# AC servo motor series, five flange sizes

**Who and why**
- Builders of packaging, handling and machine-tool axes want one motor family that bolts to standard servo faces.
- 20,000 a year of each size.

**Ratings and limits**

| Flange, mm | Torque rated/peak, N m | Speed rated/top, rpm | Current rated/peak, A | Shaft load radial/axial, N | Length behind mounting face, max mm | Mass, max kg |
|---|---|---|---|---|---|---|
| 40 | 0.32/1.12 | 3000/6000 | 0.86/3.44 | 78/54 | 90 | 0.6 |
| 60 | 1.27/4.45 | 3000/6000 | 2.4/9.47 | 245/74 | 110 | 1.4 |
| 80 | 2.4/8.4 | 3000/6000 | 4.27/15.8 | 392/147 | 165 | 3.5 |
| 130 | 4.77/14.3 | 2000/3000 | 5.96/19.9 | 490/98 | 145 | 5.5 |
| 180 | 9.55/28.65 | 2000/3000 | 11.43/36.2 | 1470/490 | 165 | 11.5 |

Radial load acts 5 mm from the shaft tip.

**Machine interface, mm**

| Flange | Bolt circle | Holes | Pilot h7 | Shaft h6 | Key | End thread |
|---|---|---|---|---|---|---|
| 40 | 46 | 2×4.5 | 30×2.5 | 8×25 | 3×3×16 | M3 |
| 60 | 70 | 4×5.5 | 50×3 | 14×30 | 5×5×20 | M4 |
| 80 | 90 | 4×6.6 | 70×3 | 19×35 | 6×6×25 | M6 |
| 130 | 145 | 4×9 | 110×6 | 22×55 | 8×7×36 | M6 |
| 180 | 200 | 4×13.5 | 114.3×4 | 35×79 | 10×8×63 | M12 |

**Needs**
- Three-phase supply from a 200–230 V servo drive.
- Absolute angle within a turn; 5 V supply, one RS-485 pair.
- Size 80 holds 2.5 N m with power off; release by 24 V, 8 W.
- IP67.
- Bearing life 20,000 h at rated speed and radial load.
- On three sides, nothing over 0.5 mm outside the flange square. On the fourth, connections rise at most 25 mm (sizes 40–80) or 55 mm (130, 180), cables excluded.
- Power and encoder connections can't be swapped.

---

I call the sizes F40 to F180. Distances along the shaft start at the mounting face.

## What the ratings ask

The shaft overhangs, so the front bearing carries more than the shaft load. On F180 it takes 1470 × 176.5/80 = 3240 N and the rear one 1770 N. On F40 it takes 78 × 80.8/53.6 = 118 N.

Torque goes with bore² × stack length. That decides the proportions of each motor.

## Ten decisions

**1. Wide, short cores in the large frames.** Stretching F80's core to 9.55 N m at the same shear would take 40 × 9.55/2.4 = 159 mm of stack. With bearings and encoder that breaks the 165 mm limit. F130 and F180 therefore use bores of 81.6 and 113 mm with only 28 mm of stack. Rated shear at the bore, T/(2πr²L), comes to 15 to 21 kPa in all five.

**2. Twelve teeth, ten poles, one coil on each tooth.** Cogging repeats every 6°, so the magnets stand in two rows turned 3° apart. At 6000 rpm the field runs at 500 Hz, so the stator is stamped from 0.35 mm M270-35A. The rotor's flux is steady, so 1 mm DC01 does.

**3. A stator that opens out.** In a closed ring the winding nozzle would have to work through F40's 1.6 mm slot mouths. Instead each sheet is a chain of twelve teeth on 0.45 mm bridges. The core is opened straight, wound and rolled shut. Each bridge bends 30° over 1.5 mm and back, which stamped samples must survive, or the bridges get longer: a strain of 0.225 × 0.524/1.5 = 8 %.

**4. An extruded housing between two cast shields.** A one-piece cast pot would need draft: 1.5° over F40's 54.5 mm is 1.4 mm, from a wall that is 2 mm at the flats. An extrusion has none, and it brings the screw holes with it.
- The housing is shrunk on at 160 °C. F40's 36 mm bore then opens 0.117 mm against a 0.06 mm fit.
- Aluminium outgrows steel, so the fit lets go at about 135 °C on F80 and 160 °C or more on the others. A dowel in a groove of the core also stops it turning.
- Shrinking widens the large housings' rear ends, so their rear registers are bored afterwards, with the stator in.

**5. Open corners for the mounting bolts.** The small housings have flutes centred on the bolts; F40's have a 3.6 mm radius for a 7 mm M4 head. F40 has flutes on one diagonal and two M2.5 tie screws on the other. The large housings are a tube with pads and screw ribs.

**6. Front bearing fixed, rear bearing floating.** With both fixed, a 60 K rise would strain F80's 108 mm span by about 0.07 mm. Retaining rings hold the front bearing, and a wave washer presses the rear one forward. Shafts are C45. The worst bending is in F40's relief groove: 78 N × 16 mm on 7.6 mm diameter gives 29 MPa. Tripled for the notch that is 87, of the 250 or so that C45 endures.

**7. An encoder with its own bearings.** With the disc on the motor shaft and the reader on the shield, the same 60 K would move F80's disc about 0.09 mm, nearly half of the 0.2 mm optical gap. So disc and reader share a preloaded bearing pair and ride on the shaft. A flat spring of four links stops the reader turning but lets it follow the shaft. One encoder then serves all five frames.

**8. A bought spring-applied brake for F80.** It sits in its own 34 mm housing between stator and rear shield, so the stator housing needs no long version.

**9. Connections on top.**
- The small frames have low caps with leads toward the shaft. Unsealed plugs would have to lie in a dry place, so theirs are screwed IP67 ones, moulded on the leads. The power plugs are S-coded M12 with 12 A contacts (F40, F60) and M23 with 28 A (F80), against peaks of 9.47 and 15.8 A.
- The large frames have threaded receptacles with 23 and 46 A contacts, against 19.9 and 36.2 A.
- The small frames' encoder plugs are A-coded M12, which mates with neither power plug. On the large frames the encoder has a bayonet and the power a thread.

**10. Seals.** A lip seal sits in each pilot. O-rings lie in grooves of the bores, so the spigots stay plain, with a 20° lead-in. Gaskets and moulded-on grommets close the caps.

## Making, at 20,000 of each a year

- **Flanges, rear shields, encoder covers, connector boxes:** die-cast A380, machined on seats and joint faces. Draft is mostly 0.8 to 3°, and thick corners are cored out.
- **Housings:** extruded 6063-T6, sawn, bored and tapped.
- **Shafts:** turned, keyway milled, seal track hardened, fits ground. Fitted shoulders have relief grooves.
- **Sheets:** progressive dies; stacks are bonded.
- **Insulators and lead caps:** moulded PBT-GF30. The encoder base is PPS-GF40, with its bearing bore reamed.
- **Encoder spring:** stamped 301 strip. **Encoder hub:** turned 6061-T6.
- **Gaskets and labels:** cut on steel-rule dies.
- **Connection and encoder boards:** FR4.
- **Bought:** bearings, seals, rings, magnets, brake, glass disc and mask, connectors, screws.

## Assembly and service

1. Stack the core, open it, insulate, wind, roll it shut and solder on the connection board.
2. Put the dowel in the housing, heat it, slide in the stator, solder in the small frames' winding socket and pot both ends. Bore the large frames' rear registers.
3. Press the rotor core on its shaft; bond and band the magnets. Fit F80's brake hub, then the rear bearing, with the shaft's tip on an anvil.
4. Fit the front bearing in the flange. Press in the rotor between sleeves on the two inner rings, so no force passes through balls. Then snap the shaft's retaining ring on from the front.
5. Guide the rotor into the stator; F40's 19 mm rear bearing passes its 21 mm bore. Close with wave washer, brake and rear shield.
6. Fit the encoder, plug it in and close its cover.
7. Screw on the earth lug, plug in the winding from above and close the cap or box. Press in the oil seal and the key.

For service, the encoder comes out after its cover, one hub screw and two mount screws. The winding's plug is reached from above.

## Check against the brief

| Target | Verdict |
|---|---|
| Rated torque | To be tested. The seal's drag takes about 10 % on F40 and 5 % on the others. Cores of 26, 32, 38, 26 and 26 mm would leave about 0.29, 1.21, 2.28, 4.53 and 9.07 N m at rated current, so they are 30, 34, 40, 28 and 28 mm long. F40 then gives 0.32 × 30/26 − 0.03 = 0.34 N m, and the others 1.29, 2.41, 4.90 and 9.81 N m. On F80 this only just covers the drag, which is an estimate and must be measured before the lengths are fixed. So must F40's winding temperature: its wire carries 19 A/mm² at rated current. |
| Peak torque | The same drag takes 1 to 3 % of it; the cores' added length gives back 5 % or more at the same current, unless the iron saturates. To be tested. |
| Top speed | To be tested. At 6000 rpm F60 makes 1.35/2.4/√3 × 628 = 204 V and F80 2.53/4.27/√3 × 628 = 215 V, the seal's drag included, so on a 200 V supply both need field weakening or miss 6000 rpm. Whether the buyer's drive has it is still to be asked. |
| Bearing life | To be tested. F60's rear bearing has hardly any margin: 136 N from the shaft load and 54 N from the wave washer act like 172 N, and (2.7/0.172)³ million turns at 3000 rpm is about 21,000 h. 3 N more from the washer takes it below 20,000 h, so it needs a softer washer or a larger bearing. F180's bearings come to (53/3.24)³ million turns in front, about 36,000 h at 2000 rpm, and about 28,000 h behind. |
| Axial load | Met: F40's front bearing, the worst, takes 54 + 41 N with the washer's push, of 318 N (a quarter of its static rating). |
| Supply | Open: on 230 V the pulses reach 325 V, and the winding sockets are rated 300 V; higher-rated ones must be found. |
| Length | Met: 83, 97, 148.8, 130 and 148 mm, of 90, 110, 165, 145 and 165. |
| Mass | Budgets are 0.56, 1.27, 3.32, 5.07 and 10.33 kg; to be weighed. |
| Outline | Met: the label stands 0.1 mm out at the side, of 0.5; connections rise 18.5 and 46.2 mm, of 25 and 55. |
| Machine interface | Faces, keys and threads: met, they follow the table. Shaft lengths count from the mounting face, and the first 3.5 to 7 mm is a thicker shoulder; the buyer has yet to say if hubs allow it, or it gets shorter. |
| Holding torque | To be confirmed by its maker: the bought brake is rated at just 2.5 N m, released by 24 V, 8 W. |
| Absolute angle | To be tested. The 5 V and data wires are there, but the controller, regulator and RS-485 driver aren't in the model yet and must be placed on the board. A stock controller should be good for about 17 bits; drives that want more need a dedicated chip. |
| IP67 | Bodies to be tested. The small frames' lead plugs are rated IP67 once they are screwed to their mating halves; they are bulkier and dearer than unsealed ones. The large frames' receptacles need sealed plugs too. |
| No swapped connections | Met: coding, size or lock differs. |

Weak spots, still open; each must prove itself on the first motors or be changed:
- F40's housing is only 0.8 mm thick where its rear O-ring groove passes the flutes.
- F40's power cap overhangs one flute by 0.3 mm, leaving about 1 mm of its wall over the flat.
- The small frames' rear screw heads have 0.15 mm round them in their counterbores.
- F60's rear shield is only 1.2 mm thick under these heads, so that its 70 mm screws reach 3.8 mm into the flange.
- The encoder hub's right-hand screw relies on thread locker, as the motors turn both ways.
- The windings have no temperature sensor; the drive's overload limit must protect them, or a sensor goes in.

design.py (build123d, millimetres) builds the pieces and their assembly, and ends with product, the parts list, where each made piece names the folder of its shop programs. Its other words: bodies: what moves as one, the first standing still; joins: how the copies of a body hold; joints: a tree, each at 0 in the pose drawn; cables: drawn only; order: each copy with the way it comes from, and how far; show: about six seconds of the product at work; stands: false if it is held, hung or bolted down; mounted: what a wall, door or bench holds; carries: the load of its use; yearly: how many are made in a year; spec: the ratings, loads, sizes and flows of such a product; drives: what moves each axis; tools: tool points with their payload. Part 1 of 3:

FILE: design.py
"""Five AC servo motors of one series, flanges 40 to 180 mm, standing side by side.

A motor's own axes: z along the shaft, 0 at the mounting face and rising to the rear; y up.
"""
from functools import cache
from math import copysign, cos, hypot, pi, radians, sin, sqrt, tan
from typing import NamedTuple

from build123d import *


# ---------------------------------------------------------------- sizes that all frames share
TEETH, POLES = 12, 10
MAGNET_ROWS, SKEW = 2, 3  # the rows stand half a cogging period apart
STATOR_SHEET, ROTOR_SHEET = 0.35, 1
SHEAR, HINGE, HINGE_HOLE = 0.01, 0.45, 0.4  # a cut without scrap; the bridge at the stator's rim, and the width of the slot that the cut ends in
HINGE_LENGTH = 1.5  # of that slot, along the rim: the bridge bends over all of it
SEAM_ANGLE, COPPER_FILL = 285, 0.6
LINER, COIL_PLAY = 0.2, 0.05  # aramid paper round each side of a coil
RESIN_SKIN, PIN_PROUD, TAIL_T = 0.3, 0.5, 0.4  # potting over the insulators; pins and socket tails over the connection board
KNURL_FIT = 0.1  # knurled seat over the rotor sheets' bore
BEARING_FIT = 0.005  # journal over the bearing's bore, k5
DOWEL_FIT, DOWEL_PLAY = 0.02, 0.1  # the stator's dowel: over its hole, and under its groove
PIN_PLAY = 0.05  # a terminal pin is bonded in its hole, and stands on its floor
KEY_FIT = 0.02  # key over its keyway, P9
SPIGOT_PLAY = 0.04  # comes off the spigot
REGISTER_STEP = 0.6  # a large housing's rear register over its stator bore: the shrink fit widens that end, so it is bored with the stator in
LEAD_IN, MOUTH, COUNTERSINK = 0.4, 0.3, 0.5
SHOULDER_PROUD = 1  # the shaft's shoulder before the pilot: a hub seats on it, clear of the flange
RING_GROOVE, RING_SQUEEZE, RING_RAMP = {0.8: 1.1, 1: 1.3, 1.5: 2}, 0.22, 20  # O-rings: groove width by cord, squeeze, angle of the spigot's lead-in
RELIEF = (1, 0.2)  # width and depth of the groove at the shoulder of a fit
STOCK = 0.6  # on cast faces that are machined
DRAFT, CORE_DRAFT, MOULD_DRAFT, FINE_DRAFT = 1.5, 3, 1, 0.6
SEAM = 0.2  # the shields stand back from the housing by this much
PITCH = {2: 0.4, 2.5: 0.45, 3: 0.5, 4: 0.7, 5: 0.8, 6: 1.0, 8: 1.25, 12: 1.75}
CLEARANCE = {2: 2.4, 2.5: 2.9, 3: 3.4, 4: 4.5, 6: 6.6, 8: 9}
SOCKET_HEAD = {2: (3.8, 1.5), 2.5: (4.5, 2), 3: (5.5, 2.5), 4: (7, 3), 6: (10, 5), 8: (13, 6)}  # ISO 4762: head, key
PAN_HEAD = {2: (4, 1.6), 2.5: (5, 2.1), 3: (5.6, 2.4), 4: (8, 3.1)}  # ISO 7045: head, height
SPRING_WASHER = {3: (5.6, 1), 4: (7, 1.2)}  # DIN 7980: outside, thickness
LABEL = (32, 22, 0.1)
COVER_WINDOW, SLEEVE_WALL = (4.2, 9), 0.3  # the encoder's plug passes through it

# Optical encoder, the same in all frames; heights from its seat on the rear shield
# It runs on bearings of its own and rides on the shaft, so the motor's tolerances and growth don't reach its gap; a spring keeps it from turning.
ENCODER_D, ENCODER_POST_R, ENCODER_POST_D, ENCODER_SCREW, ENCODER_NOTCH = 32, 13.3, 4.4, (2, 4), 5
MOUNT_T, MOUNT_RECESS, MOUNT_POCKET = 0.2, (22.8, 0.6), (5, 2.2)
MOUNT_FRAME, MOUNT_BORE, MOUNT_LINK, MOUNT_SLIT, MOUNT_ROOT, MOUNT_EYE = 14.4, 10.4, 0.8, 0.5, 3, 4
ENCODER_BOTTOM, ENCODER_FLOOR, ENCODER_WALL = 0.9, 2.1, 1.2
SHAFT_HOLE, STUB_D, STUB_END, NECK_D, HUB_SCREW = 12, 6, 5.5, 7.2, (3, 8)
HUB_Z, HUB_TOP, HUB_SEAT_D, BOND_PLAY = 0.4, 7.6, 11, 0.02
DISC_D, DISC_BORE, DISC_Z, DISC_T, TRACK_R = 21, 8, 6.3, 1, 8.6
DISC_FLOAT = 0.2  # on its pilot: the disc is turned in the encoder's bearings and centred on its track to 0.002, then bonded
OPTICAL_GAP = 0.2  # set on a feeler to 0.03 by sliding the bearings in the base, where they are then bonded
SENSOR, MASK_T = (5, 4, 1.2), 0.5
ENCODER_BOARD_Z, ENCODER_BOARD_T, ENCODER_BOARD_BORE = DISC_Z + DISC_T + OPTICAL_GAP + MASK_T + SENSOR[2], 1, 7
LED_D, LED_H, LED_LEAD_R, LED_LEAD_PITCH = 3.2, 3.2, 13, 1.8
SOCKET, SOCKET_R, SOCKET_PLUG = (7, 4.2, 2.9), 9.5, (5.6, 4, 2.1)

# Plugs of the windings
SLOT_WIDTH, SMALL_SOCKET = 2.6, (2.8, 3, 2.6)  # small frames: the slot in the housing; thickness, height of the socket, height of its plug
LARGE_SOCKET, LARGE_PLUG, LARGE_PITCH, LARGE_PLUG_Z = (21, 9, 13.4), (19, 17, 5), 6.5, 9.4

# Lead caps of the small frames
POWER_CAP_LENGTH, POWER_CAP_HEIGHT, POWER_LEAD_H, POWER_LEAD_D = 28, 14.5, 7.8, 6.5
ENCODER_CAP, ENCODER_LEAD_H, ENCODER_LEAD_D, ENCODER_CAP_SCREW_X = (14, 16, 17), 10.3, 6, 9.5
CAP_WALL, CAP_FOOT, CAP_LUG, CAP_BEVEL, CAP_SCREW = 1.6, 0.8, 5.2, 2.5, (2, 8)
CAP_INSET = (2.5, 3)  # the power cap's screws from its sides and its ends; their holes keep clear of the housing's bore and O-ring groove
POWER_CAP_TAIL, POWER_CAP_SLOPE = 6.5, 32  # its roof falls to the rear, under the encoder's lead
BOSS_D, BOSS_OUT, GROMMET_D = 12, 2.5, 8.6
GASKET_T, GASKET_WEB, POWER_GASKET_WEB = 1, 3, 2.4
FLAT_GASKET_T, FLAT_GASKET_GAP = 0.8, 0.65  # free, and squeezed
BOX_CORD, BOX_GROOVE = 1.5, (2, 1.15)  # the connector box's O-rings, and their grooves' width and depth

# Spring-applied brake of the 80 frame, drawn closed
BRAKE_D, BRAKE_BODY, BRAKE_GAP, ARMATURE_T, BRAKE_DISC_T, BRAKE_PLATE_T = 62, 18, 0.2, 3.5, 3.5, 2.5
BRAKE_DISC_D, BRAKE_COIL, BRAKE_SPACER_R, BRAKE_SCREW_R, BRAKE_SPRING = 51.4, (41, 50, 14), 28.2, 28, (3.6, 10)  # the spacers centre the disc to 0.25
BRAKE_OUTLET, BRAKE_PLUG, BRAKE_CONTACT_X, SPLINE_LEAD = (10, 6), (9, 2.2, 5), 8.4, (2, 0.6)
BRAKE_HOUSING_BORE, BRAKE_HUB, BRAKE_SEAT_D, BRAKE_KEY = 70, (29.5, 33, 14), 17, (5, 5, 10)


class Bearing(NamedTuple):
    number: str
    bore: float
    d: float
    width: float


class Clip(NamedTuple):
    """A retaining ring to DIN 471 or DIN 472, and its groove."""
    groove: float
    thick: float
    back: float
    lug: float


class Receptacle(NamedTuple):
    """A square-flanged circular receptacle."""
    name: str
    flange: float
    holes: float
    barrel: float
    height: float
    tail: float
    pins: int
    bayonet: bool = False


class Plug(NamedTuple):
    """The sealed plug of a flying lead."""
    name: str
    d: float
    length: float
    pins: int
    grams: int


BRAKE_CLIP = Clip(16.2, 1, 2.3, 3.8)
ENCODER_BEARING = Bearing("MR128", 8, 12, 5)  # a preloaded pair
ENCODER_RECEPTACLE = Receptacle("sealed encoder receptacle MS3112E10-6P, MIL-DTL-26482, bayonet, 6 contacts", 23.8, 18.3, 15, 11, 14.3, 6, True)
ENCODER_PLUG = Plug("M12 plug, A-coded, 5 contacts 4 A", 15, 48, 5, 15)  # it mates with no power plug
M12_PLUG = Plug("M12 power plug, S-coded, 3 contacts and earth, 12 A 630 V", 15, 50, 4, 20)
M23_PLUG = Plug("M23 power plug, 5 contacts and earth, 28 A 630 V", 28, 70, 6, 90)
RECEPTACLE_T, RECEPTACLE_TAIL, SOLDER_CUP = 3.2, 5, 3


class Frame:
    """The sizes of one motor, and the places that follow from them."""
    large = brake = False
    bolts = ties = 4
    lightening = encoder_turn = 0
    cap_margin = 1.4  # from the power cap to the housing's end

    def __init__(self, name, **sizes):
        self.name = name
        self.track = sizes["front"].bore
        vars(self).update(sizes)
        self.half = self.size / 2
        self.bearing_z = self.seal_z + self.seal[1] + self.lip
        self.bearing_end = self.bearing_z + self.front.width
        self.boss_end = self.bearing_end + self.bore_clip.thick + self.boss_wall / 2
        self.front_bore = self.stator - 1  # the step is the stator's stop
        self.register = self.stator + REGISTER_STEP * self.large  # it pilots the rear shield
        # The stator over its bore, for a housing heated to 160 C; aluminium outgrows steel by 0.0000116 a degree, so the fit holds to 135 C (F80) or 160 C and more
        self.shrink_fit = round(self.stator / 600, 2) if self.large else min(round(self.stator / 600, 2), 0.1)
        self.stack_end = self.stack_z + self.stack
        self.sheets, self.rotor_sheets = int(self.stack / STATOR_SHEET), round(self.stack / ROTOR_SHEET)
        self.core = self.sheets * STATOR_SHEET
        self.core_end = self.stack_z + self.core
        self.coil_build = (self.yoke - LINER) * tan(pi / TEETH) - (LINER + COIL_PLAY) / cos(pi / TEETH) - self.tooth / 2 - LINER
        self.inner_build = self.coil_build - (self.yoke - self.shoe - 2 * LINER) * tan(pi / TEETH)
        self.guard_h, self.insulator_h = round(self.cuff + self.inner_build + 0.3, 1), round(self.cuff + self.coil_build + 0.7, 1)
        self.board_z = self.core_end + self.insulator_h
        self.board_top = self.board_z + self.board_t
        self.core_flat = self.rotor / 2 - self.band - self.magnet
        self.shield_z = self.brake_end if self.brake else self.housing_end
        self.cover_z = self.length - self.cover_length
        self.encoder_z = self.cover_z + self.cover_spigot
        self.rear_floor = self.encoder_z - self.floor
        self.rear_z = self.rear_floor - self.washer_gap - self.rear.width
        self.rear_boss_r = self.rear.d / 2 + self.boss_wall
        self.slot_z = self.board_top + TAIL_T / 2
        self.cap_z = self.housing_end - self.cap_margin - POWER_CAP_LENGTH / 2
        self.dowel_z = self.label_z if self.large else self.cap_z - 7


# Flange, pilot (h7), bolt circle, shaft (h6) and key are the trade's standard faces for servo frames of each size; keys have DIN 6885 sections.
# rated, peak: N m; amps: at rated torque; rpm: top speed; radial, axial: N on the shaft. The oil seal's drag takes 5% of the rated torque (F40 10%); the stacks are long enough to cover it.
# cuff: how far the slot liners stand out of the core. washer: the wave washer's width, thickness and squeeze.
F40 = Frame(
    "F40", size=40, corner=3, length=83, flange=5, bolt_circle=46, bolt_hole=4.5, bolts=2, pilot=(30, 2.5),
    shaft=(8, 25), key=(3, 3, 16), key_depth=1.8, end_thread=(3, 8), recess=[(21.6, -2.5), (20, -1.7)],
    seal=(20, 4), seal_z=-1.5, flute=3.6, housing_end=59.5, cover_length=18.5, cap_width=26, cap_margin=0.9, cap_x=-7, label_z=17,
    rated=0.32, peak=1.12, rpm=6000, amps=0.86, radial=78, axial=54, grams=560,
    wall=3.5, boss_wall=2.4, spigot=(3.3, 2), cord=0.8, lip=1.7, floor=2.5, washer_gap=1.2, washer=(2.2, 0.25, 0.55),
    front=Bearing("6900", 10, 22, 6), rear=Bearing("698", 8, 19, 6),
    bore_clip=Clip(23, 1, 2.5, 3.6), shaft_clip=Clip(9.6, 1, 1.8, 3.3), collar=13, seat=11,
    stator=36, bore=21, tooth=2.6, shoe=11.5, yoke=15.8, opening=1.6, stack=30, stack_z=17.5, turns=194, dowel=(1.5, 4), notch=1,
    rotor=20.3, magnet=2.4, band=0.1, cuff=2, cheek=1.3, board_t=1, pin=0.5, pin_y=1.8, tail=0.6, wire=1.1,
    ties=2, tie=(-15.8, 15.8), tie_screw=(2.5, 60), tie_seat=2.4, earth_x=7.6, earth_screw=(3, 4), plug=M12_PLUG,
    cover_bore=34.5, cover_spigot=3, cover_wall=1.75, cover_at=(-17.7, 11.8), cover_screw=(2, 8), encoder_turn=30,
)
F60 = Frame(
    "F60", size=60, corner=5, length=97, flange=7.5, bolt_circle=70, bolt_hole=5.5, pilot=(50, 3),
    shaft=(14, 30), key=(5, 5, 20), key_depth=3, end_thread=(4, 15), recess=[(37.4, -3), (35, -2.2)],
    seal=(35, 5), seal_z=-2, flute=4.5, housing_end=72.5, cover_length=19.5, cap_width=31, cap_x=-13, label_z=36,
    rated=1.27, peak=4.45, rpm=6000, amps=2.4, radial=245, axial=74, grams=1270,
    wall=3.5, boss_wall=3.4, spigot=(4, 2.2), cord=1, lip=2, floor=2.5, washer_gap=1.2, washer=(2.5, 0.3, 0.6),
    front=Bearing("6202", 15, 35, 11), rear=Bearing("6900", 10, 22, 6),
    bore_clip=Clip(37, 1.5, 3.4, 5.4), shaft_clip=Clip(14.3, 1, 2.2, 3.6), collar=20, seat=17,
    stator=55, bore=33.4, tooth=4.5, shoe=17.8, yoke=24.5, opening=3.4, stack=34, stack_z=25.5, turns=134, dowel=(2.5, 6), notch=1.3,
    rotor=32.6, magnet=3, band=0.15, cuff=2, cheek=1.8, board_t=1, pin=0.8, pin_y=2.6, tail=1, wire=1.4,
    tie=(-16.5, 26.2), tie_screw=(3, 70), tie_seat=1.2, earth_x=10, earth_screw=(3, 4), plug=M12_PLUG,
    cover_bore=52, cover_spigot=3.5, cover_wall=2, cover_at=(16.5, 25.8), cover_screw=(2.5, 8), encoder_turn=45,
)
F80 = Frame(
    "F80", size=80, corner=6, length=148.8, flange=8, bolt_circle=90, bolt_hole=6.6, pilot=(70, 3),
    shaft=(19, 35), key=(6, 6, 25), key_depth=3.5, end_thread=(6, 20), recess=[(50, -3), (47, -2.2)],
    seal=(47, 6), seal_z=-2, flute=5.5, housing_end=87, cover_length=20, cap_width=36, cap_x=-14, label_z=44,
    rated=2.4, peak=8.4, rpm=6000, amps=4.27, radial=392, axial=147, grams=3320,
    brake=True, brake_end=121,
    wall=3.5, boss_wall=3.6, spigot=(4, 2.5), cord=1, lip=2, floor=5.5, washer_gap=1.5, washer=(3, 0.4, 0.7),
    front=Bearing("6204", 20, 47, 14), rear=Bearing("6001", 12, 28, 8),
    bore_clip=Clip(49.5, 1.75, 4.4, 6.4), shaft_clip=Clip(19, 1.2, 2.6, 4), collar=26, seat=22,
    stator=75, bore=45.2, tooth=6.6, shoe=23.9, yoke=33.5, opening=4, stack=40, stack_z=31.5, turns=87, dowel=(2.5, 6), notch=1.8,
    rotor=44.2, magnet=3.5, band=0.2, cuff=2.5, cheek=2.2, board_t=1, pin=0.8, pin_y=2.8, tail=1.6, wire=1.7,
    tie=(-21.5, 35.3), tie_screw=(4, 120), tie_seat=2, earth_x=11.4, earth_screw=(4, 5), plug=M23_PLUG,
    cover_bore=70, cover_spigot=3.5, cover_wall=2, cover_at=(21, 34.2), cover_screw=(3, 10), encoder_turn=45,
)
F130 = Frame(
    "F130", large=True, size=130, corner=11, length=130, flange=12.5, bolt_circle=145, bolt_hole=9, pilot=(110, 6),
    shaft=(22, 55), key=(8, 7, 36), key_depth=4, end_thread=(6, 12),
    recess=[(72, -6), (65, -3.5), (61, -3.5), (59, -2), (48, -2), (47, -1.5)], seal=(47, 7), seal_z=-1.5,
    tube=63, pad=20, rib=(28, 41), housing_end=63, shield_end=83, shield_lug=12, label_z=46,
    tie=(34.5, 58.5), tie_screw=(6, 20), pocket=(7.2, 7.5), box=36, box_z=81.7, box_height=26,
    receptacle=Receptacle("power receptacle MS3102E18-10P, 4 contacts 23 A", 35, 27, 28.6, 17, 25, 4),
    rated=4.77, peak=14.3, rpm=3000, amps=5.96, radial=490, axial=98, grams=5070,
    wall=4.5, boss_wall=5, spigot=(4.5, 2.8), cord=1.5, lip=2.5, floor=5.5, washer_gap=1.5, washer=(4, 0.5, 1.1),
    front=Bearing("6205", 25, 52, 15), rear=Bearing("6203", 17, 40, 12),
    bore_clip=Clip(55, 2, 4.7, 6.7), shaft_clip=Clip(23.9, 1.2, 3, 4.4), collar=32, seat=28,
    stator=120, bore=81.6, tooth=12, shoe=42.2, yoke=52, opening=5, stack=28, stack_z=29.5, turns=95, dowel=(4, 8), notch=4,
    rotor=80, magnet=4, band=0.3, lightening=7, cuff=2.5, cheek=2.8, board_t=1.6, pin=1, pin_y=5, wire=2.4,
    flange_pin=(41.5, 49, 5), lug_pin=(-36, 50.5, 5), shield_land=60.2, earth_screw=(4, 8),
    cover_length=30, cover_bore=70, cover_spigot=5.5, cover_wall=2.5, cover_at=(31, 31), cover_screw=(4, 12),
)
F180 = Frame(
    "F180", large=True, size=180, corner=17, length=148, flange=18, bolt_circle=200, bolt_hole=13.5, pilot=(114.3, 4),
    shaft=(35, 79), key=(10, 8, 63), key_depth=5, end_thread=(12, 25),
    recess=[(86, -4), (80, -2), (76, -2), (75, -1.5), (69, -1.5), (68, -1)], seal=(68, 6), seal_z=-1, track=40,
    tube=87, pad=28, rib=(40, 57), housing_end=76, shield_end=99, shield_lug=13, label_z=57, shield_pad=(-34, 12, 1.5),
    tie=(48, 81.5), tie_screw=(8, 25), pocket=(9, 10.2), box=42, box_z=97, box_height=26, fixture_hole=(-60, 80, 4.2, 4.5),
    receptacle=Receptacle("power receptacle MS3102E22-22P, 4 contacts 46 A", 41.3, 31.8, 34.9, 17, 31, 4),
    rated=9.55, peak=28.65, rpm=3000, amps=11.43, radial=1470, axial=490, grams=10330,
    wall=5.5, boss_wall=5, spigot=(5.5, 2.8), cord=1.5, lip=5, floor=9.5, washer_gap=2, washer=(6, 0.8, 2.1),
    # At the rated radial load and 2000 rpm the front bearing carries 3240 N for 36,000 h, the rear one 1770 N for 28,000 h (L10)
    front=Bearing("6309", 45, 100, 25), rear=Bearing("6306", 30, 72, 19),
    bore_clip=Clip(103.5, 3, 8.4, 9.2), shaft_clip=Clip(42.5, 1.75, 4.7, 6.7), collar=54, seat=44,
    stator=166, bore=113, tooth=17, shoe=58.2, yoke=72, opening=6, stack=28, stack_z=41.5, turns=69, dowel=(4, 10), notch=4,
    rotor=111, magnet=5, band=0.3, lightening=10, cuff=2.5, cheek=3.2, board_t=1.6, pin=1.5, pin_y=7, wire=3,
    flange_pin=(55.5, 68, 9), lug_pin=(-50, 70.5, 8), shield_land=82, earth_screw=(4, 8),
    cover_length=30, cover_bore=70, cover_spigot=5.5, cover_wall=2.5, cover_at=(31, 31), cover_screw=(4, 12),
)
FRAMES = [F40, F60, F80, F130, F180]
SMALL = [m for m in FRAMES if not m.large]
LARGE = [m for m in FRAMES if m.large]
STANDS = {"F40": (-498, -28, 26), "F60": (-418, -12, 24), "F80": (-318, 2, 20), "F130": (-186, 14, 11), "F180": (0, 0, 0)}

COVER_LUG, PAD_T, PAD_HALF, BOX_SCREW, RECEPTACLE_SCREW = 3.5, 3.5, 12.5, (3, 35), (3, 8)
SPOT_FACE = 0.2  # bare metal under the earth lug, masked for painting


# ---------------------------------------------------------------- sketches and tools that recur
def polygon(points, plane=Plane.XY):
    """A face through points (u, v); a third number rounds that corner."""
    with BuildSketch() as face:
        with BuildLine():
            Polyline(*[p[:2] for p in points], close=True)
        make_face()
        for u, v, radius in (p for p in points if len(p) == 3):
            fillet(face.vertices().sort_by_distance((u, v, 0))[0], radius)
    flat = face.face()
    return plane * (flat if flat.normal_at().Z > 0 else -flat)


def section(points):
    """Half a section (r, z), to revolve about z."""
    return polygon(points, Plane.XZ)


def slope(depth, degrees):
    return depth * tan(radians(degrees))


def turned(point, degrees):
    a = radians(degrees)
    return (point[0] * cos(a) - point[1] * sin(a), point[0] * sin(a) + point[1] * cos(a), *point[2:])


def pinwheel(point, count=4):
    return [turned(point, 360 / count * k) for k in range(count)]


def square_of(x, y):
    return [(x, y), (-x, y), (-x, -y), (x, -y)]


def drilled_depth(thread, depth):
    """How deep the tap drill's full diameter goes under a blind thread."""
    return depth + 1.5 * PITCH[thread] + 0.05


@cache
def tapped_hole(thread, depth, point=True):
    """A blind tapped hole from z = 0 downward, with its tap drill's end."""
    core, floor = (thread - PITCH[thread]) / 2, drilled_depth(thread, depth)
    with BuildPart() as hole:
        revolve(section([(0, 0), (thread / 2, 0), (thread / 2, -depth), (core, -depth), (core, -floor), (0, -floor - slope(core, 20) * point)]), Axis.Z)
    return hole.part


def from_front(points, z):
    return [Location((x, y, z), (180, 0, 0)) for x, y in points]


def from_rear(points, z):
    return [Location((x, y, z)) for x, y in points]


def from_top(points, y):
    return [Location((x, y, z), (-90, 0, 0)) for x, z in points]


UP = (Align.CENTER, Align.CENTER, Align.MIN)
DOWN = (Align.CENTER, Align.CENTER, Align.MAX)


# ---------------------------------------------------------------- flange
def bolt_points(m):
    return pinwheel(turned((m.bolt_circle / 2, 0), 45), m.bolts)


def tie_points(m):
    return pinwheel(m.tie, m.ties)


def rear_tie_points(m):
    """The large frames' rear screws use the ribs that the flange screws leave free."""
    return pinwheel((-m.tie[0], m.tie[1])) if m.large else tie_points(m)


def tie_thread_depth(m):
    """Thread in the housing of a large frame, or in the flange of a small one."""
    return 3 * m.tie_screw[0] if m.large else round(m.flange - 0.5 - drilled_depth(m.tie_screw[0], 0), 1)


def lip_r(m):
    """The wall between seal and bearing; it touches the outer ring only."""
    return min(m.seal[0] - 2, round(0.7 * m.front.d + 0.3 * m.front.bore)) / 2


def flange_front(m):
    """The mounting face and the pilot (h7), from the rim inward."""
    r, h = m.pilot[0] / 2 - 0.01, m.pilot[1]
    return [(m.size * 0.72, 0), (r, 0), (r, LEAD_IN - h), (r - LEAD_IN, -h)]


def seal_seat(m):
    """The recess in the pilot and the oil seal's bore (H8)."""
    return [(d / 2, z) for d, z in m.recess] + [(m.seal[0] / 2, m.seal_z + m.seal[1]), (lip_r(m), m.seal_z + m.seal[1])]


def ramp(m):
    """The length of a spigot's lead-in."""
    return 0.8 * m.cord


def spigot_face(m, d, z, length, reach):
    """A joint face at z, from the radius reach inward, and its spigot; a negative length points forward."""
    r, tip = (d - SPIGOT_PLAY) / 2, z + length
    return [(reach, z), (r, z), (r, tip - copysign(ramp(m), length)), (r - slope(ramp(m), RING_RAMP), tip)]


def front_bearing_seat(m):
    r = m.front.d / 2
    return [(r + LEAD_IN, m.boss_end), (r, m.boss_end - LEAD_IN), (r, m.bearing_z), (lip_r(m), m.bearing_z), (lip_r(m), m.seal_z + m.seal[1])]


def corner_core(land, edge, left, right):
    """Pockets between a circle of radius land and the line y = edge, from x = left to right; they stop where they get under 3 wide."""
    with BuildSketch() as core:
        with Locations((left, 0)):
            Rectangle(right - left, edge, align=Align.MIN)
        Circle(land, mode=Mode.SUBTRACT)
        if land > edge - 3:
            Rectangle(2 * sqrt(land ** 2 - (edge - 3) ** 2), 4 * edge, mode=Mode.SUBTRACT)
        fillet(core.vertices(), 0.9)
    return core.sketch


def core_pin(d, length):
    """The tapered pin that casts a hole of d, a little under size; it stands on z = 0."""
    return Solid.make_cone(d / 2 - 0.2, d / 2 - 0.2 - slope(length, 2.2), length)


def core_out(outline, z, depth):
    """The steel of tapered pockets, from z downward."""
    with BuildPart() as core:
        for face in outline.faces():
            extrude(Plane.XY.offset(z) * face, depth, dir=(0, 0, -1), taper=2)
    return core.part


@cache
def flange_casting(m):
    parting, tip, nose = m.flange + STOCK, m.flange + m.spigot[0], -m.pilot[1]
    pilot_r, spigot_r, boss_r = m.pilot[0] / 2 + STOCK, m.front_bore / 2 + STOCK, m.front.d / 2 + m.boss_wall
    inner_r, waist = m.front_bore / 2 - m.spigot[1], m.seal_z + m.seal[1] + STOCK
    sunk = m.large and pilot_r - boss_r > 3 * m.wall  # the floor sinks into a wide pilot
    cored = m.large and boss_r - m.seal[0] / 2 > 2 * m.wall  # round a large bearing it falls toward the boss
    floor = m.wall + 1 - m.pilot[1] if sunk else m.wall - 2.3 * cored
    foot_r, root_r = inner_r - slope(tip - m.wall, CORE_DRAFT), boss_r + slope(m.boss_end - floor, DRAFT)
    blend = min(1.5, (foot_r - root_r) / 3)
    step = [(pilot_r - m.wall - 1, floor, blend), (pilot_r - m.wall, m.wall, blend)] if sunk else []
    with BuildPart() as part:
        with BuildSketch(Plane.XY.offset(parting)):
            RectangleRounded(m.size, m.size, m.corner)
        extrude(amount=-parting - STOCK, taper=MOULD_DRAFT)
        revolve(section([(0, nose), (pilot_r - 0.2, nose), (pilot_r, 0), (0, 0)]), Axis.Z)
        revolve(section([(0, parting), (spigot_r, parting), (spigot_r - 0.2, tip), (0, tip)]), Axis.Z)
        revolve(section([(0, tip), (boss_r + slope(m.boss_end - tip, DRAFT), tip), (boss_r, m.boss_end), (0, m.boss_end)]), Axis.Z)
        # the room for the end windings, ribbed
        revolve(section([(boss_r + slope(m.boss_end - tip, DRAFT), tip), (root_r, floor, blend), *step, (foot_r, m.wall, blend), (inner_r, tip)]), Axis.Z, mode=Mode.SUBTRACT)
        if foot_r - root_r > 4:
            top, rib = m.flange - 0.5, 0.4 * m.wall
            with PolarLocations(0, 8, 22.5):
                with BuildPart(mode=Mode.PRIVATE) as web:
                    extrude(polygon([(-rib, floor - 1), (rib, floor - 1), (rib - slope(top - floor, DRAFT), top), (slope(top - floor, DRAFT) - rib, top)], Plane.YZ.offset(boss_r - 1)), inner_r - boss_r + 1.5)
                add(web.part)
        # the cores of the seal's and the bearing's bores
        mouth, seat = m.seal[0] / 2 - STOCK, m.front.d / 2 - STOCK / 2
        hollow = [(d / 2 - STOCK, z - STOCK * (z > nose)) for d, z in m.recess[:2]] + [(mouth, m.seal_z - STOCK + 0.2)] if m.large else [(mouth, nose)]
        revolve(section([(0, nose), *hollow, (mouth - 0.3, waist - 2 * STOCK), (lip_r(m) - STOCK - 0.2, waist), (lip_r(m) - STOCK, m.bearing_z + STOCK),
                         (seat - slope(m.front.width, 2), m.bearing_z + STOCK, 0.5), (seat, m.boss_end), (0, m.boss_end)]), Axis.Z, mode=Mode.SUBTRACT)
        if m.large:
            # the pockets of the flange screws open to the edge
            with BuildSketch(Plane.XY.offset(m.pocket[1])):
                with PolarLocations(0, 4):
                    with Locations((m.tie[0], m.tie[1] + m.pocket[0])):
                        SlotCenterToCenter(2 * m.pocket[0], 2 * m.pocket[0] - 0.4, rotation=90)
            extrude(amount=-m.pocket[1] - STOCK, taper=-DRAFT, mode=Mode.SUBTRACT)
            with Locations(from_rear(bolt_points(m), -STOCK)):
                add(core_pin(m.bolt_hole, parting + STOCK), mode=Mode.SUBTRACT)
            with Locations(from_rear(tie_points(m), m.pocket[1])):
                add(core_pin(CLEARANCE[m.tie_screw[0]], parting - m.pocket[1]), mode=Mode.SUBTRACT)
            # the thick corners are cored out from behind
            depth, bolt_side = parting - m.wall - 1.5, bolt_points(m)[1][0] + m.bolt_hole / 2 + 2.5
            with PolarLocations(0, 4):
                add(core_out(corner_core(m.stator / 2 + 1.5, m.half - 2, bolt_side, m.tie[0] - m.pocket[0] - 2.5), parting, depth), mode=Mode.SUBTRACT)
            if cored:  # and so is the ring round the seal, under the bearing's shoulder
                with BuildSketch(mode=Mode.PRIVATE) as kidneys:
                    Circle(seat - slope(m.front.width, 2) - 0.05)
                    Circle(m.seal[0] / 2 + 4.5, mode=Mode.SUBTRACT)
                    with PolarLocations(0, 4, 0, 180):
                        Rectangle(2 * seat, 0.5 * m.wall, mode=Mode.SUBTRACT)
                    fillet(kidneys.vertices(), 1.2)
                add(core_out(kidneys.sketch, m.bearing_z + 2 * STOCK, m.bearing_z + STOCK), mode=Mode.SUBTRACT)
            near, far = 0.75 * m.bolt_hole + 0.3, m.half - bolt_points(m)[0][0] - 3
            with BuildSketch(mode=Mode.PRIVATE) as horseshoes:
                with PolarLocations(m.bolt_circle / 2, 4, 45):
                    SlotArc(Edge.make_circle((near + far) / 2, start_angle=-55, end_angle=75), far - near)
            add(core_out(horseshoes.sketch, parting, depth), mode=Mode.SUBTRACT)
            with Locations(from_front(pinwheel(m.flange_pin[:2]), parting)):
                add(core_pin(m.flange_pin[2], depth), mode=Mode.SUBTRACT)
    return part.part


@cache
def make_flange(m):
    front, rear = flange_front(m), spigot_face(m, m.front_bore, m.flange, m.spigot[0], m.size * 0.72)
    recess, seat, clip = seal_seat(m), front_bearing_seat(m), m.bore_clip
    with BuildPart() as part:
        add(flange_casting(m))
        for face in (front, rear):
            revolve(section([*face, (face[0][0], face[-1][1])]), Axis.Z, mode=Mode.SUBTRACT)
        revolve(section([(0, recess[0][1]), *recess[:-1], *seat[::-1], (0, m.boss_end)]), Axis.Z, mode=Mode.SUBTRACT)
        with Locations((0, 0, m.bearing_end)):
            Cylinder(clip.groove / 2, clip.thick + 0.1, align=UP, mode=Mode.SUBTRACT)
        with Locations(from_front(bolt_points(m), 0)):
            CounterSinkHole(m.bolt_hole / 2, m.bolt_hole / 2 + COUNTERSINK, m.flange, 90)
        if m.large:
            with Locations(*tie_points(m)):
                Hole(CLEARANCE[m.tie_screw[0]] / 2)
        else:
            with Locations(from_rear(tie_points(m), m.flange)):
                add(tapped_hole(m.tie_screw[0], tie_thread_depth(m), False), mode=Mode.SUBTRACT)
        if hasattr(m, "fixture_hole"):
            x, y, d, depth = m.fixture_hole
            with Locations(*pinwheel((x, y))):
                Cylinder(d / 2, depth, align=UP, mode=Mode.SUBTRACT)
                with Locations((0, 0, depth)):
                    Cone(d / 2, 0, slope(d / 2, 31), align=UP, mode=Mode.SUBTRACT)
    return part.part


# ---------------------------------------------------------------- housing
def fluted_outline(m, inset=0.0):
    """A small frame's section: a square with a flute behind each mounting hole."""
    a, edge, points = m.half - inset, m.bolt_circle / 2 * cos(pi / 4) - m.flute - inset, []
    for k in range(4):
        fluted = m.bolts == 4 or k % 2 == 0
        corner = [(a, edge, 0.3), (edge, edge, m.flute + inset), (edge, a, 0.3)] if fluted else [(a, a, m.corner - inset)]
        points += [turned(p, 90 * k) for p in corner]
    return points


def ribbed_outline(m):
    """A large frame's section: a tube with a pad and two screw ribs on each side."""
    with BuildSketch() as outline:
        Circle(m.tube)
        with PolarLocations(0, 4):
            with Locations((0, m.half / 2)):
                Rectangle(2 * m.pad, m.half)
            with Locations(*[(side * sum(m.rib) / 2, m.half / 2) for side in (1, -1)]):
                Rectangle(m.rib[1] - m.rib[0], m.half)
        fillet(outline.vertices(), 1.5)
    return outline.sketch


def housing_length(m):
    return m.housing_end - m.flange


def mouth_of(d, z, way):
    """The mouth of a bore at z; way points into the bore."""
    return [(d / 2 + MOUTH, z), (d / 2, z + way * MOUTH)]


def ring_groove(m, d, z, way, spigot):
    """(diameter, from, width) of the O-ring's groove in a bore whose mouth is at z; the land before it pilots the spigot."""
    width = RING_GROOVE[m.cord]
    return d + 2 * (1 - RING_SQUEEZE) * m.cord, z + way * (spigot - ramp(m) - width / 2) - width / 2, width


def groove_cutter(d, z, width):
    return Solid.make_cylinder(d / 2, width, Plane.XY.offset(z))


def housing_bore(m):
    """From the rear mouth to the front mouth."""
    stop = m.stack_z - m.flange
    return [*mouth_of(m.stator, housing_length(m), -1), (m.stator / 2, stop), (m.front_bore / 2, stop), *mouth_of(m.front_bore, 0, 1)[::-1]]


def rear_register(m):
    """A large frame's, from its mouth to the stator bore; it ends behind the core."""
    length = housing_length(m)
    return [*mouth_of(m.register, length, -1), (m.register / 2, length - m.spigot[0] + REGISTER_STEP / 2), (m.stator / 2, length - m.spigot[0])]


def housing_grooves(m):
    """For the front and the rear O-ring."""
    return ring_groove(m, m.front_bore, 0, 1, m.spigot[0]), ring_groove(m, m.register, housing_length(m), -1, m.spigot[0])


def cap_screw_points(m):
    return square_of(m.cap_width / 2 - CAP_INSET[0], POWER_CAP_LENGTH / 2 - CAP_INSET[1])


def phase_xs(m):
    """The contacts of U, V and W; on a small frame their tails pass midway between the terminal pins."""
    return [k * (LARGE_PITCH if m.large else 2 * m.pin_y) for k in (1, 0, -1)]


def socket_slot(m):
    """Length and width of the slot that holds a small frame's socket."""
    return 2 * (BRAKE_CONTACT_X if m.brake else phase_xs(m)[0]) + SLOT_WIDTH, SLOT_WIDTH


def tie_bore(m):
    """As the extrusion has it: a large frame's holes are drilled out and tapped."""
    return m.tie_screw[0] - PITCH[m.tie_screw[0]] - 0.5 if m.large else max(CLEARANCE[m.tie_screw[0]], 3)


CAP_THREAD = 3.4


def earth_point(m):
    """(x, y, z) of the earth screw's seat: under a small frame's power cap, or on the shelf in a large frame's pedestal."""
    return (0, shelf_y(m), m.board_top + LARGE_SOCKET[2] + 6.2) if m.large else (m.earth_x, m.half, m.cap_z - 6 + m.earth_screw[0])


def earth_hole(m):
    """Tapped through, under its spot face; from z = 0 downward."""
    d = m.earth_screw[0]
    with BuildPart() as hole:
        revolve(section([(0, 0), (d, 0), (d, -SPOT_FACE), (d / 2, -SPOT_FACE), (d / 2, -8), (0, -8)]), Axis.Z)
    return hole.part


def housing_outline(m):
    return ribbed_outline(m) if m.large else polygon(fluted_outline(m))


@cache
def make_housing(m):
    length, bore = housing_length(m), housing_bore(m)
    with BuildPart() as part:
        extrude(housing_outline(m), length)
        revolve(section([(0, length), *bore, (0, 0)]), Axis.Z, mode=Mode.SUBTRACT)
        for groove in (*housing_grooves(m), (m.stator + 2 * RELIEF[1], m.stack_z - m.flange, RELIEF[0])):
            add(groove_cutter(*groove), mode=Mode.SUBTRACT)
        with Locations(from_top([(0, m.dowel_z - m.flange)], m.half)):  # under the label or the power cap
            Cylinder((m.dowel[0] - DOWEL_FIT) / 2, m.half - m.stator / 2 + 1, align=DOWN, mode=Mode.SUBTRACT)
        if m.large:
            revolve(section([(0, length), *rear_register(m), (0, length - m.spigot[0])]), Axis.Z, mode=Mode.SUBTRACT)
            thread, depth = m.tie_screw[0], tie_thread_depth(m)
            with Locations(*tie_points(m), *rear_tie_points(m)):
                Hole((thread - PITCH[thread]) / 2)
            with Locations(from_front(tie_points(m), 0) + from_rear(rear_tie_points(m), length)):
                Cylinder(thread / 2, depth, align=DOWN, mode=Mode.SUBTRACT)
        else:
            with Locations(*tie_points(m)):
                Hole(tie_bore(m) / 2)
            # under the power cap: its screws, the earth screw and the socket's slot
            middle, (x_earth, _, z_earth) = m.cap_z - m.flange, earth_point(m)
            with Locations(from_top([(x, middle + z) for x, z in cap_screw_points(m)], m.half)):
                add(tapped_hole(CAP_SCREW[0], CAP_THREAD, False), mode=Mode.SUBTRACT)
            with Locations(from_top([(x_earth, z_earth - m.flange)], m.half)):
                add(earth_hole(m), mode=Mode.SUBTRACT)
            with BuildSketch(Plane((0, m.half, m.slot_z - m.flange), x_dir=(1, 0, 0), z_dir=(0, 1, 0))):
                SlotOverall(*socket_slot(m))
            extrude(amount=-6, mode=Mode.SUBTRACT)
    return part.part


def brake_housing_bore(m):
    length, seat = m.brake_end - m.housing_end, m.spigot[0] + 1
    return [*mouth_of(m.stator, length, -1), (m.stator / 2, length - seat), (BRAKE_HOUSING_BORE / 2, length - seat), (BRAKE_HOUSING_BORE / 2, -m.spigot[0])]


def brake_housing_groove(m):
    return ring_groove(m, m.stator, m.brake_end - m.housing_end, -1, m.spigot[0])


@cache
def make_brake_housing(m):
    length, face = m.brake_end - m.housing_end, spigot_face(m, m.stator, 0, -m.spigot[0], m.size * 0.72)
    with BuildPart() as part:
        extrude(polygon(fluted_outline(m), Plane.XY.offset(-m.spigot[0])), length + m.spigot[0])
        revolve(section([*face, (face[0][0], face[-1][1])]), Axis.Z, mode=Mode.SUBTRACT)
        revolve(section([(0, length), *brake_housing_bore(m), (0, -m.spigot[0])]), Axis.Z, mode=Mode.SUBTRACT)
        add(groove_cutter(*brake_housing_groove(m)), mode=Mode.SUBTRACT)
        with Locations(*tie_points(m)):
            Hole(tie_bore(m) / 2)
    return part.part


# ---------------------------------------------------------------- rear shield; z = 0 on its joint face
def cover_points(m):
    return pinwheel(m.cover_at, m.ties)


def encoder_screw_points(m):
    """Where the encoder's spring is screwed to the shield."""
    return [turned(p, m.encoder_turn) for p in encoder_notches()]


def mount_pocket_points(m):
    """Room for the heads of the screws that hold the spring to the encoder."""
    return [turned(p, m.encoder_turn) for p in encoder_posts()]


def brake_screw_points():
    return pinwheel((0, BRAKE_SCREW_R), 3)


def box_screw_points(m):
    return square_of(m.receptacle.holes / 2, m.receptacle.holes / 2)


def shield_floor(m):
    """The floor of the room in the shield."""
    return (m.shield_end - m.wall if m.large else m.encoder_z - 5.9) - m.shield_z


def shield_boss_z(m):
    return -m.spigot[0] - 2 if m.brake else min(m.rear_z - m.shield_z - 1, shield_floor(m) - 2)


def shield_reach(m):
    return hypot(m.half, m.rib[1]) + 1 if m.large else m.size * 0.72


def rear_bearing_seat(m):
    """The outer ring slides in it (G6), pressed forward by the wave washer."""
    r, mouth, floor = m.rear.d / 2 + 0.005, shield_boss_z(m), m.rear_floor - m.shield_z
    return [(r + LEAD_IN, mouth), (r, mouth + LEAD_IN), (r, floor), (SHAFT_HOLE / 2, floor)]


def cover_seat(m):
    """The cover's joint face and its spigot, from the rim inward."""
    return spigot_face(m, m.cover_bore, m.cover_z - m.shield_z, m.cover_spigot, shield_reach(m))


def mount_recess(m):
    """In the encoder's seat, where its spring flexes; from there down the shaft's hole."""
    (d, depth), top = MOUNT_RECESS, m.encoder_z - m.shield_z
    return [(d / 2, top), (d / 2, top - depth), (SHAFT_HOLE / 2, top - depth)]


def wire_hole(m):
    """The hole from the pedestal's pocket into the connector box."""
    return m.receptacle.tail


ENCODER_THREAD, BOX_THREAD, SHELF, ENCODER_SEAT_T = 4.4, 7.3, (10, 6), 5.5


def shelf_y(m):
    """The floor of the wires' hole."""
    return m.stator / 2 - 8


def pedestal_cores(m):
    """The pins of the die's slide: they cast the wires' hole and those of the box screws."""
    middle, top = m.box_z - m.shield_z, m.half + 3
    pins = [(0, 0, wire_hole(m), top - shelf_y(m))] + [(x, z, 2.6, BOX_THREAD + 3) for x, z in box_screw_points(m)]
    return [Location((x, top, middle + z), (90, 0, 0)) * core_pin(d, length) for x, z, d, length in pins]

@cache
def shield_casting(m):
    back, seat = m.cover_z - m.shield_z + STOCK, m.encoder_z - m.shield_z + STOCK
    tip, floor, mouth = -m.spigot[0] - STOCK * m.brake, shield_floor(m), shield_boss_z(m)
    spigot_r, inner_r, cover_r = m.register / 2 + STOCK, m.stator / 2 - m.spigot[1], m.cover_bore / 2 + STOCK
    foot_r, root_r = inner_r - slope(floor - tip, CORE_DRAFT), m.rear_boss_r + slope(floor - mouth, DRAFT)
    blend = min(1.5, (foot_r - root_r) / 3)
    room = [(root_r, floor, blend)]
    with BuildPart() as part:
        if m.large:
            height, side, turret_r = m.shield_end - m.shield_z, m.half - SEAM, max(m.cover_bore / 2 + 9, m.rear_boss_r + 13)
            with BuildSketch(Plane.XY.offset(-STOCK)):
                Circle(m.tube - SEAM)
                with PolarLocations(0, 4):
                    add(polygon([(-m.pad, 0), (m.rib[1] - SEAM, 0), (m.rib[1] - SEAM, side, 3), (-m.pad, side, 3)]))
            extrude(amount=height + STOCK, taper=DRAFT)
            with BuildSketch(Plane.XY.offset(-STOCK)):
                with PolarLocations(0, 4):
                    add(polygon([(SEAM - m.rib[1], m.rib[1]), (5 - m.pad, m.rib[1]), (5 - m.pad, side), (SEAM - m.rib[1], side, 3)]))
            extrude(amount=m.shield_lug + STOCK, taper=DRAFT)
            if hasattr(m, "shield_pad"):  # a round-nosed pad on the lug beside the box
                x, width, proud = m.shield_pad
                nose = [(x - width / 2, 0.5, width / 2 - 0.5), (x + width / 2, 0.5, width / 2 - 0.5), (x + width / 2, m.shield_lug), (x - width / 2, m.shield_lug)]
                extrude(polygon(nose, Plane.XZ.offset(-m.half - proud)), proud + 1.5)
            # its thick corners are cored out from behind, and its screw holes from the front
            head = SOCKET_HEAD[m.tie_screw[0]][0] / 2 + 0.5
            with PolarLocations(0, 4):
                add(core_out(corner_core(m.shield_land, side - 3.2, head - m.tie[0], m.rib[1] - 3.7), height, height - m.wall), mode=Mode.SUBTRACT)
            with Locations(from_front(pinwheel(m.lug_pin[:2]), height)):
                add(core_pin(m.lug_pin[2], height - m.wall), mode=Mode.SUBTRACT)
            with Locations(from_rear(rear_tie_points(m), -STOCK)):
                add(core_pin(CLEARANCE[m.tie_screw[0]], m.shield_lug + STOCK), mode=Mode.SUBTRACT)
            # the turret that carries bearing and cover, and its screw columns
            with Locations((0, 0, height)):
                Cone(turret_r, turret_r - slope(back - height, DRAFT), back - height, align=UP)
            with Locations(from_rear(cover_points(m), height)):
                Cone(4.6, 4.6 - slope(back - height, DRAFT), back - height, align=UP)
            with BuildPart(mode=Mode.PRIVATE) as gusset:
                extrude(polygon([(turret_r - 1, -2), (m.tube - 3, -2), (m.tube - 3, 2), (turret_r - 1, 2)], Plane.XY.offset(height)), back - height - 4, taper=DRAFT)
                extrude(section([(turret_r + 7, back - 4), (m.tube - 2, height + 1), (m.tube - 2, back)]), 3, both=True, mode=Mode.SUBTRACT)
            with PolarLocations(0, 4, 45):
                add(gusset.part)
            # the pedestal of the connector box
            wide, high = m.box / 2 + slope(back, MOULD_DRAFT), m.half + STOCK + slope(back, MOULD_DRAFT)
            extrude(polygon([(-wide, turret_r - 12), (wide, turret_r - 12), (wide, high), (-wide, high)], Plane.XY.offset(-STOCK)), back + STOCK, taper=MOULD_DRAFT)
            deep, ring_r = back - m.wall - STOCK, turret_r - 5.2
            room = [(m.rear_boss_r + slope(deep - mouth, DRAFT), deep, 1.5), (ring_r - slope(deep - floor, CORE_DRAFT), deep, 1.5), (ring_r, floor, 1.5)]
            if m.rear_boss_r + 2 * m.wall < cover_r:  # the room goes on under the cover's spigot
                under = seat - STOCK - ENCODER_SEAT_T + 1
                room[:1] = [(m.rear_boss_r + slope(under - mouth, DRAFT), under, 1.5), (cover_r - m.wall - 0.3, under, 1.5), (cover_r - m.wall, deep, 1.5)]
        else:
            extrude(polygon(fluted_outline(m, SEAM), Plane.XY.offset(-STOCK)), back + STOCK)
            draft(part.faces().filter_by(Axis.Z, reverse=True), Plane.XY.offset(-STOCK), DRAFT)
        revolve(section([(0, back), (cover_r, back), (cover_r - 0.2, seat), (0, seat)]), Axis.Z)
        revolve(section([(0, -STOCK), (spigot_r, -STOCK), (spigot_r - 0.2, tip), (0, tip)]), Axis.Z)
        # the room for the end windings, round the bearing's boss
        revolve(section([(0, tip), (inner_r, tip), (foot_r, floor, blend), *room[::-1], (m.rear_boss_r, mouth), (0, mouth)] if mouth > tip else
                        [(m.rear_boss_r + slope(tip - mouth, DRAFT), tip), (inner_r, tip), (foot_r, floor, blend), *room]), Axis.Z, mode=Mode.SUBTRACT)
        if mouth < tip:
            with Locations((0, 0, mouth)):
                Cone(m.rear_boss_r, m.rear_boss_r + slope(tip - mouth, DRAFT), tip - mouth, align=UP)
        if m.large:
            reach = wire_hole(m) / 2 + 0.5
            # the pedestal's pocket: deep round the earth screw's shelf, and before it as high as the winding's socket needs
            start, under, ceiling = sqrt((ring_r - 4.8) ** 2 - reach ** 2), shelf_y(m) - SHELF[1], inner_r - 1.5
            high, shelf = shelf_y(m) + 3, square_of(SHELF[0] / 2, 10)
            with BuildPart(mode=Mode.SUBTRACT):
                extrude(polygon([(-reach, start), (0, ring_r - 4), (reach, start), (reach, high, 2), (-reach, high, 2)], Plane.XY.offset(floor - 2)), deep - floor + 2, taper=CORE_DRAFT)
                extrude(polygon(shelf, Plane((0, under + 10, floor - 2))), deep - floor + 2, taper=-CORE_DRAFT, mode=Mode.SUBTRACT)
            extrude(polygon([(-reach, under - 4), (reach, under - 4), (reach, ceiling, 2), (-reach, ceiling, 2)], Plane.XY.offset(floor - 2)),
                    m.board_top + LARGE_SOCKET[2] + 1 - m.shield_z - floor + 2, taper=CORE_DRAFT, mode=Mode.SUBTRACT)
            add(pedestal_cores(m), mode=Mode.SUBTRACT)
            if hypot(*m.cover_at) < ring_r:  # the cover's screws go into ribs across the turret's room
                length = cover_thread_depth(m) + 3 - (back - deep)
                with BuildPart(mode=Mode.PRIVATE) as rib:
                    extrude(polygon([(m.rear_boss_r - 1.5, -4.2), (ring_r + 1, -4.2), (ring_r + 1, 4.2), (m.rear_boss_r - 1.5, 4.2)], Plane.XY.offset(deep + 0.5)), -length - 0.5, taper=DRAFT)
                with PolarLocations(0, 4, 45):
                    add(rib.part)
        if m.brake:
            with Locations(from_rear(brake_screw_points(), tip)):
                Cone(3.5, 3.5 + slope(floor - tip, CORE_DRAFT), floor - tip, align=UP)
        r, bottom = m.rear.d / 2 - STOCK / 2, m.rear_floor - m.shield_z - STOCK
        # a thick floor is thinned inside the wave washer
        thin, hollow = max(bottom, seat - STOCK - ENCODER_SEAT_T), r - m.washer[0] - 1.5
        dish = [(hollow, bottom), (hollow - 0.5, thin, 1)] if thin > bottom + 2 * STOCK else []
        revolve(section([(0, mouth), (r, mouth), (r - slope(bottom - mouth, 2), bottom, 0.6), *dish, (SHAFT_HOLE / 2 - STOCK + 0.2, thin if dish else bottom),
                         (SHAFT_HOLE / 2 - STOCK - 0.1, seat), (0, seat)]), Axis.Z, mode=Mode.SUBTRACT)
    return part.part


def cover_thread_depth(m):
    return m.cover_screw[1] - COVER_LUG + 1.5


@cache
def make_shield(m):
    face, seat, bore = spigot_face(m, m.register, 0, -m.spigot[0], shield_reach(m)), cover_seat(m), rear_bearing_seat(m)
    back, top = m.cover_z - m.shield_z, m.encoder_z - m.shield_z
    with BuildPart() as part:
        add(shield_casting(m))
        revolve(section([*face, (face[-1][0], face[-1][1] - 1), (face[0][0], face[-1][1] - 1)]), Axis.Z, mode=Mode.SUBTRACT)
        revolve(section([*seat, (0, top), (0, top + 1), (seat[0][0], top + 1)]), Axis.Z, mode=Mode.SUBTRACT)
        revolve(section([(0, bore[0][1]), *bore, *mount_recess(m)[::-1], (0, top)]), Axis.Z, mode=Mode.SUBTRACT)
        with Locations(*rear_tie_points(m)):
            Hole(CLEARANCE[m.tie_screw[0]] / 2)
        with Locations(from_rear(encoder_screw_points(m), top)):
            add(tapped_hole(ENCODER_SCREW[0], ENCODER_THREAD, False), mode=Mode.SUBTRACT)
        with Locations(from_rear(mount_pocket_points(m), top)):
            Cylinder(MOUNT_POCKET[0] / 2, MOUNT_POCKET[1], align=DOWN, mode=Mode.SUBTRACT)
        if m.large:
            with Locations(from_rear(cover_points(m), back)):
                add(tapped_hole(m.cover_screw[0], cover_thread_depth(m)), mode=Mode.SUBTRACT)
            middle, (x_earth, y_earth, z_earth) = m.box_z - m.shield_z, earth_point(m)
            with Locations(from_top([(x_earth, z_earth - m.shield_z)], y_earth)):
                add(earth_hole(m), mode=Mode.SUBTRACT)
            with Locations(from_top([(0, middle)], m.half)):
                Box(m.box + 6, 4 * m.box, 5, align=UP, mode=Mode.SUBTRACT)
            with Locations(from_top([(x, middle + z) for x, z in box_screw_points(m)], m.half)):
                add(tapped_hole(BOX_SCREW[0], BOX_THREAD), mode=Mode.SUBTRACT)
        else:
            with Locations(from_rear(tie_points(m), m.tie_seat)):
                Cylinder(SOCKET_HEAD[m.tie_screw[0]][0] / 2 + 0.15, back, align=UP, mode=Mode.SUBTRACT)
            with Locations(*cover_points(m)):
                Hole(m.cover_screw[0] / 2)
        if m.brake:
            # the brake's seat and its pilot
            revolve(section([(brake_bore(m) / 2 - 0.025, -m.spigot[0]), (m.stator / 2, -m.spigot[0]), (m.stator / 2, -20), (brake_bore(m) / 2 - 0.025, -20)]), Axis.Z, mode=Mode.SUBTRACT)
            with Locations(*brake_screw_points()):
                Hole(CLEARANCE[3] / 2)
    return part.part


def brake_bore(m):
    return 2 * m.rear_boss_r - 0.7


# ---------------------------------------------------------------- encoder cover; z = 0 on its joint face
def cover_pad(m):
    """The middle (x, z) and the height of the flat that carries the encoder's cap or receptacle."""
    return (0, m.cover_length / 2 + 1, m.cover_bore / 2 + 6) if m.large else (m.cap_x, m.cover_length / 2 + 1, m.half + 1.5)


def cover_pad_screws(m):
    x, z, _ = cover_pad(m)
    half = ENCODER_RECEPTACLE.holes / 2
    return [(x + u, z + v) for u, v in (square_of(half, half) if m.large else [(ENCODER_CAP_SCREW_X, 0), (-ENCODER_CAP_SCREW_X, 0)])]


def cover_window(m):
    """The middle (x, z) of the way for the encoder's plug, its width and its length."""
    x, z, _ = cover_pad(m)
    return (x, z, *[round(ENCODER_RECEPTACLE.tail + 0.7)] * 2) if m.large else (x + 1.7, z + 0.4, *COVER_WINDOW)


WINDOW_DEPTH = 11


def cover_pad_taps(m):
    """The thread, its depth, the holes over the cover's room, which are blind, and those in the ledge, which go through into the open."""
    points = cover_pad_screws(m)
    return (RECEPTACLE_SCREW[0], 4.9, points, []) if m.large else (CAP_SCREW[0], CAP_THREAD, points[:1], points[1:])


def cover_bore(m):
    r, depth = m.cover_bore / 2, m.cover_spigot + 0.5
    return [*mouth_of(m.cover_bore, 0, 1), (r, depth), (r - 1.5, depth)]


def cover_groove(m):
    return ring_groove(m, m.cover_bore, 0, 1, m.cover_spigot)


@cache
def cover_casting(m):
    length, r = m.cover_length, m.cover_bore / 2 + m.cover_wall
    x, _, y = cover_pad(m)
    high = y + STOCK / 2 + slope(length + STOCK, DRAFT)
    with BuildPart() as part:
        revolve(section([(0, -STOCK), (r, -STOCK), (r - slope(length, DRAFT), length, 2.5), (0, length)]), Axis.Z)
        with BuildSketch(Plane.XY.offset(-STOCK)):
            Circle(r + 0.6)
            for x_lug, y_lug in cover_points(m):
                SlotCenterPoint((x_lug * 0.8, y_lug * 0.8), (x_lug, y_lug), 2 * m.cover_screw[0] + 0.6)
        extrude(amount=COVER_LUG + STOCK, taper=DRAFT)
        if m.large:
            half = ENCODER_RECEPTACLE.flange / 2 + 2.3
            pad = [(-half, r - 6), (half, r - 6), (half, high), (-half, high)]
            # cooling ribs
            with BuildPart(mode=Mode.PRIVATE) as fin:
                extrude(polygon([(r - 1.5, -1.5), (r + 2, -1.5), (r + 2, 1.5), (r - 1.5, 1.5)], Plane.XY.offset(-STOCK)), length - 3, taper=DRAFT)
            with Locations([Rotation(0, 0, a) for a in range(0, 360, 15) if a % 90 != 45 and not 60 < a < 120]):
                add(fin.part)
        else:
            half, under, web = PAD_HALF + 0.5, y - PAD_T - 0.5, x - 2.2
            root = sqrt((r - 1.2) ** 2 - web ** 2)
            pad = [(x + half, high), (x - half, high), (x - half, under), (web, under), (web, root - 2), (x + half, root - 2)]
        extrude(polygon(pad, Plane.XY.offset(-STOCK)), length + STOCK, taper=DRAFT)
        inner, deep = m.cover_bore / 2 - 0.35, length - m.cover_wall
        revolve(section([(0, -STOCK), (inner, -STOCK), (inner - slope(deep, 2), deep, 1), (0, deep)]), Axis.Z, mode=Mode.SUBTRACT)
    return part.part


@cache
def make_cover(m):
    bore, (x, z, width, length), y = cover_bore(m), cover_window(m), cover_pad(m)[2]
    with BuildPart() as part:
        add(cover_casting(m))
        split(bisect_by=Plane.XY)
        revolve(section([(0, 0), *bore, (0, bore[-1][1])]), Axis.Z, mode=Mode.SUBTRACT)
        add(groove_cutter(*cover_groove(m)), mode=Mode.SUBTRACT)
        with Locations(*cover_points(m)):
            Cylinder(CLEARANCE[m.cover_screw[0]] / 2, COVER_LUG, align=UP, mode=Mode.SUBTRACT)
        with Locations(from_top([(x, z)], y)):
            Box(60, 60, 5, align=UP, mode=Mode.SUBTRACT)
        with BuildSketch(Plane((x, y, z), x_dir=(0, 0, 1), z_dir=(0, 1, 0))):
            Circle(width / 2) if m.large else SlotOverall(length, width)
        extrude(amount=-WINDOW_DEPTH, mode=Mode.SUBTRACT)
        thread, depth, blind, through = cover_pad_taps(m)
        with Locations(from_top(blind, y)):
            add(tapped_hole(thread, depth, False), mode=Mode.SUBTRACT)
        if through:
            with Locations(from_top(through, y)):
                Cylinder(thread / 2, PAD_T + 2, align=DOWN, mode=Mode.SUBTRACT)
    return part.part


# ---------------------------------------------------------------- connector box and lead caps; z is up, +y faces the shaft
BOX_HOLE = (4, 11)  # the screws' holes, and how deep they are cored


@cache
def box_casting(m):
    height, r = m.box_height + 2 * STOCK, m.receptacle.tail / 2 + 0.5
    with BuildPart() as part:
        with BuildSketch(Plane.XY.offset(-STOCK)):
            RectangleRounded(m.box + 0.6, m.box + 0.6, 3)
        extrude(amount=height, taper=0.8)
        with Locations((0, 0, -STOCK)):
            Cone(r + slope(height, 1), r, height, align=UP, mode=Mode.SUBTRACT)
        # short pins from both faces lead the drill
        with Locations(from_rear(box_screw_points(m), -STOCK) + from_front(box_screw_points(m), m.box_height + STOCK)):
            add(core_pin(*BOX_HOLE), mode=Mode.SUBTRACT)
    return part.part


def box_ring_bore(m):
    return m.receptacle.tail + 4.5


@cache
def make_box(m):
    """Its faces bear metal on metal, which earths it and the receptacle; an O-ring lies in each."""
    r, (width, depth) = (box_ring_bore(m) + BOX_CORD) / 2, BOX_GROOVE
    with BuildPart() as part:
        add(box_casting(m))
        Box(2 * m.box, 2 * m.box, m.box_height, align=UP, mode=Mode.INTERSECT)
        with Locations(*box_screw_points(m)):
            Hole(BOX_HOLE[0] / 2)
        for z in (0, m.box_height - depth):
            revolve(section([(r - width / 2, z), (r + width / 2, z), (r + width / 2, z + depth), (r - width / 2, z + depth)]), Axis.Z, mode=Mode.SUBTRACT)
    return part.part


def cross(x, y, notch):
    """A rectangle of half sizes x, y with its corners notched."""
    quarter = [(x, y - notch), (x - notch, y - notch), (x - notch, y)]
    half = quarter + [(-u, v) for u, v in quarter[::-1]]
    return half + [(-u, -v) for u, v in half]


def bevelled(half, top, bevel):
    """A cap's roof, seen from the front."""
    return polygon([(-half, -1), (half, -1), (half, top - bevel), (half - bevel, top), (bevel - half, top), (-half, top - bevel)], Plane.XZ)


def sloped(inset):
    """The power cap's roof, seen from the side."""
    rear, tail = POWER_CAP_LENGTH / 2, POWER_CAP_TAIL - inset / cos(radians(POWER_CAP_SLOPE))
    return polygon([(-rear, -1), (rear, -1), (rear, tail + slope(2 * rear, POWER_CAP_SLOPE)), (-rear, tail)], Plane.YZ)


@cache
def lead_boss(front, height):
    """The round nose that the lead leaves by; its flanks run down to the cap's foot."""
    r = BOSS_D / 2
    with BuildPart() as part:
        with BuildSketch(Plane.XZ.offset(1 - front)):
            Polygon((-r - 0.2, CAP_FOOT), (r + 0.2, CAP_FOOT), (r, height), (-r, height), align=None)
            with Locations((0, height)):
                Circle(r)
        extrude(amount=-BOSS_OUT - 1)
        face = front + BOSS_OUT
        extrude(polygon([(face, CAP_FOOT), (face + 1, CAP_FOOT), (face + 1, 30), (face - slope(30, 0.6), 30)], Plane.YZ), 2 * r, both=True, mode=Mode.SUBTRACT)
    return part.part
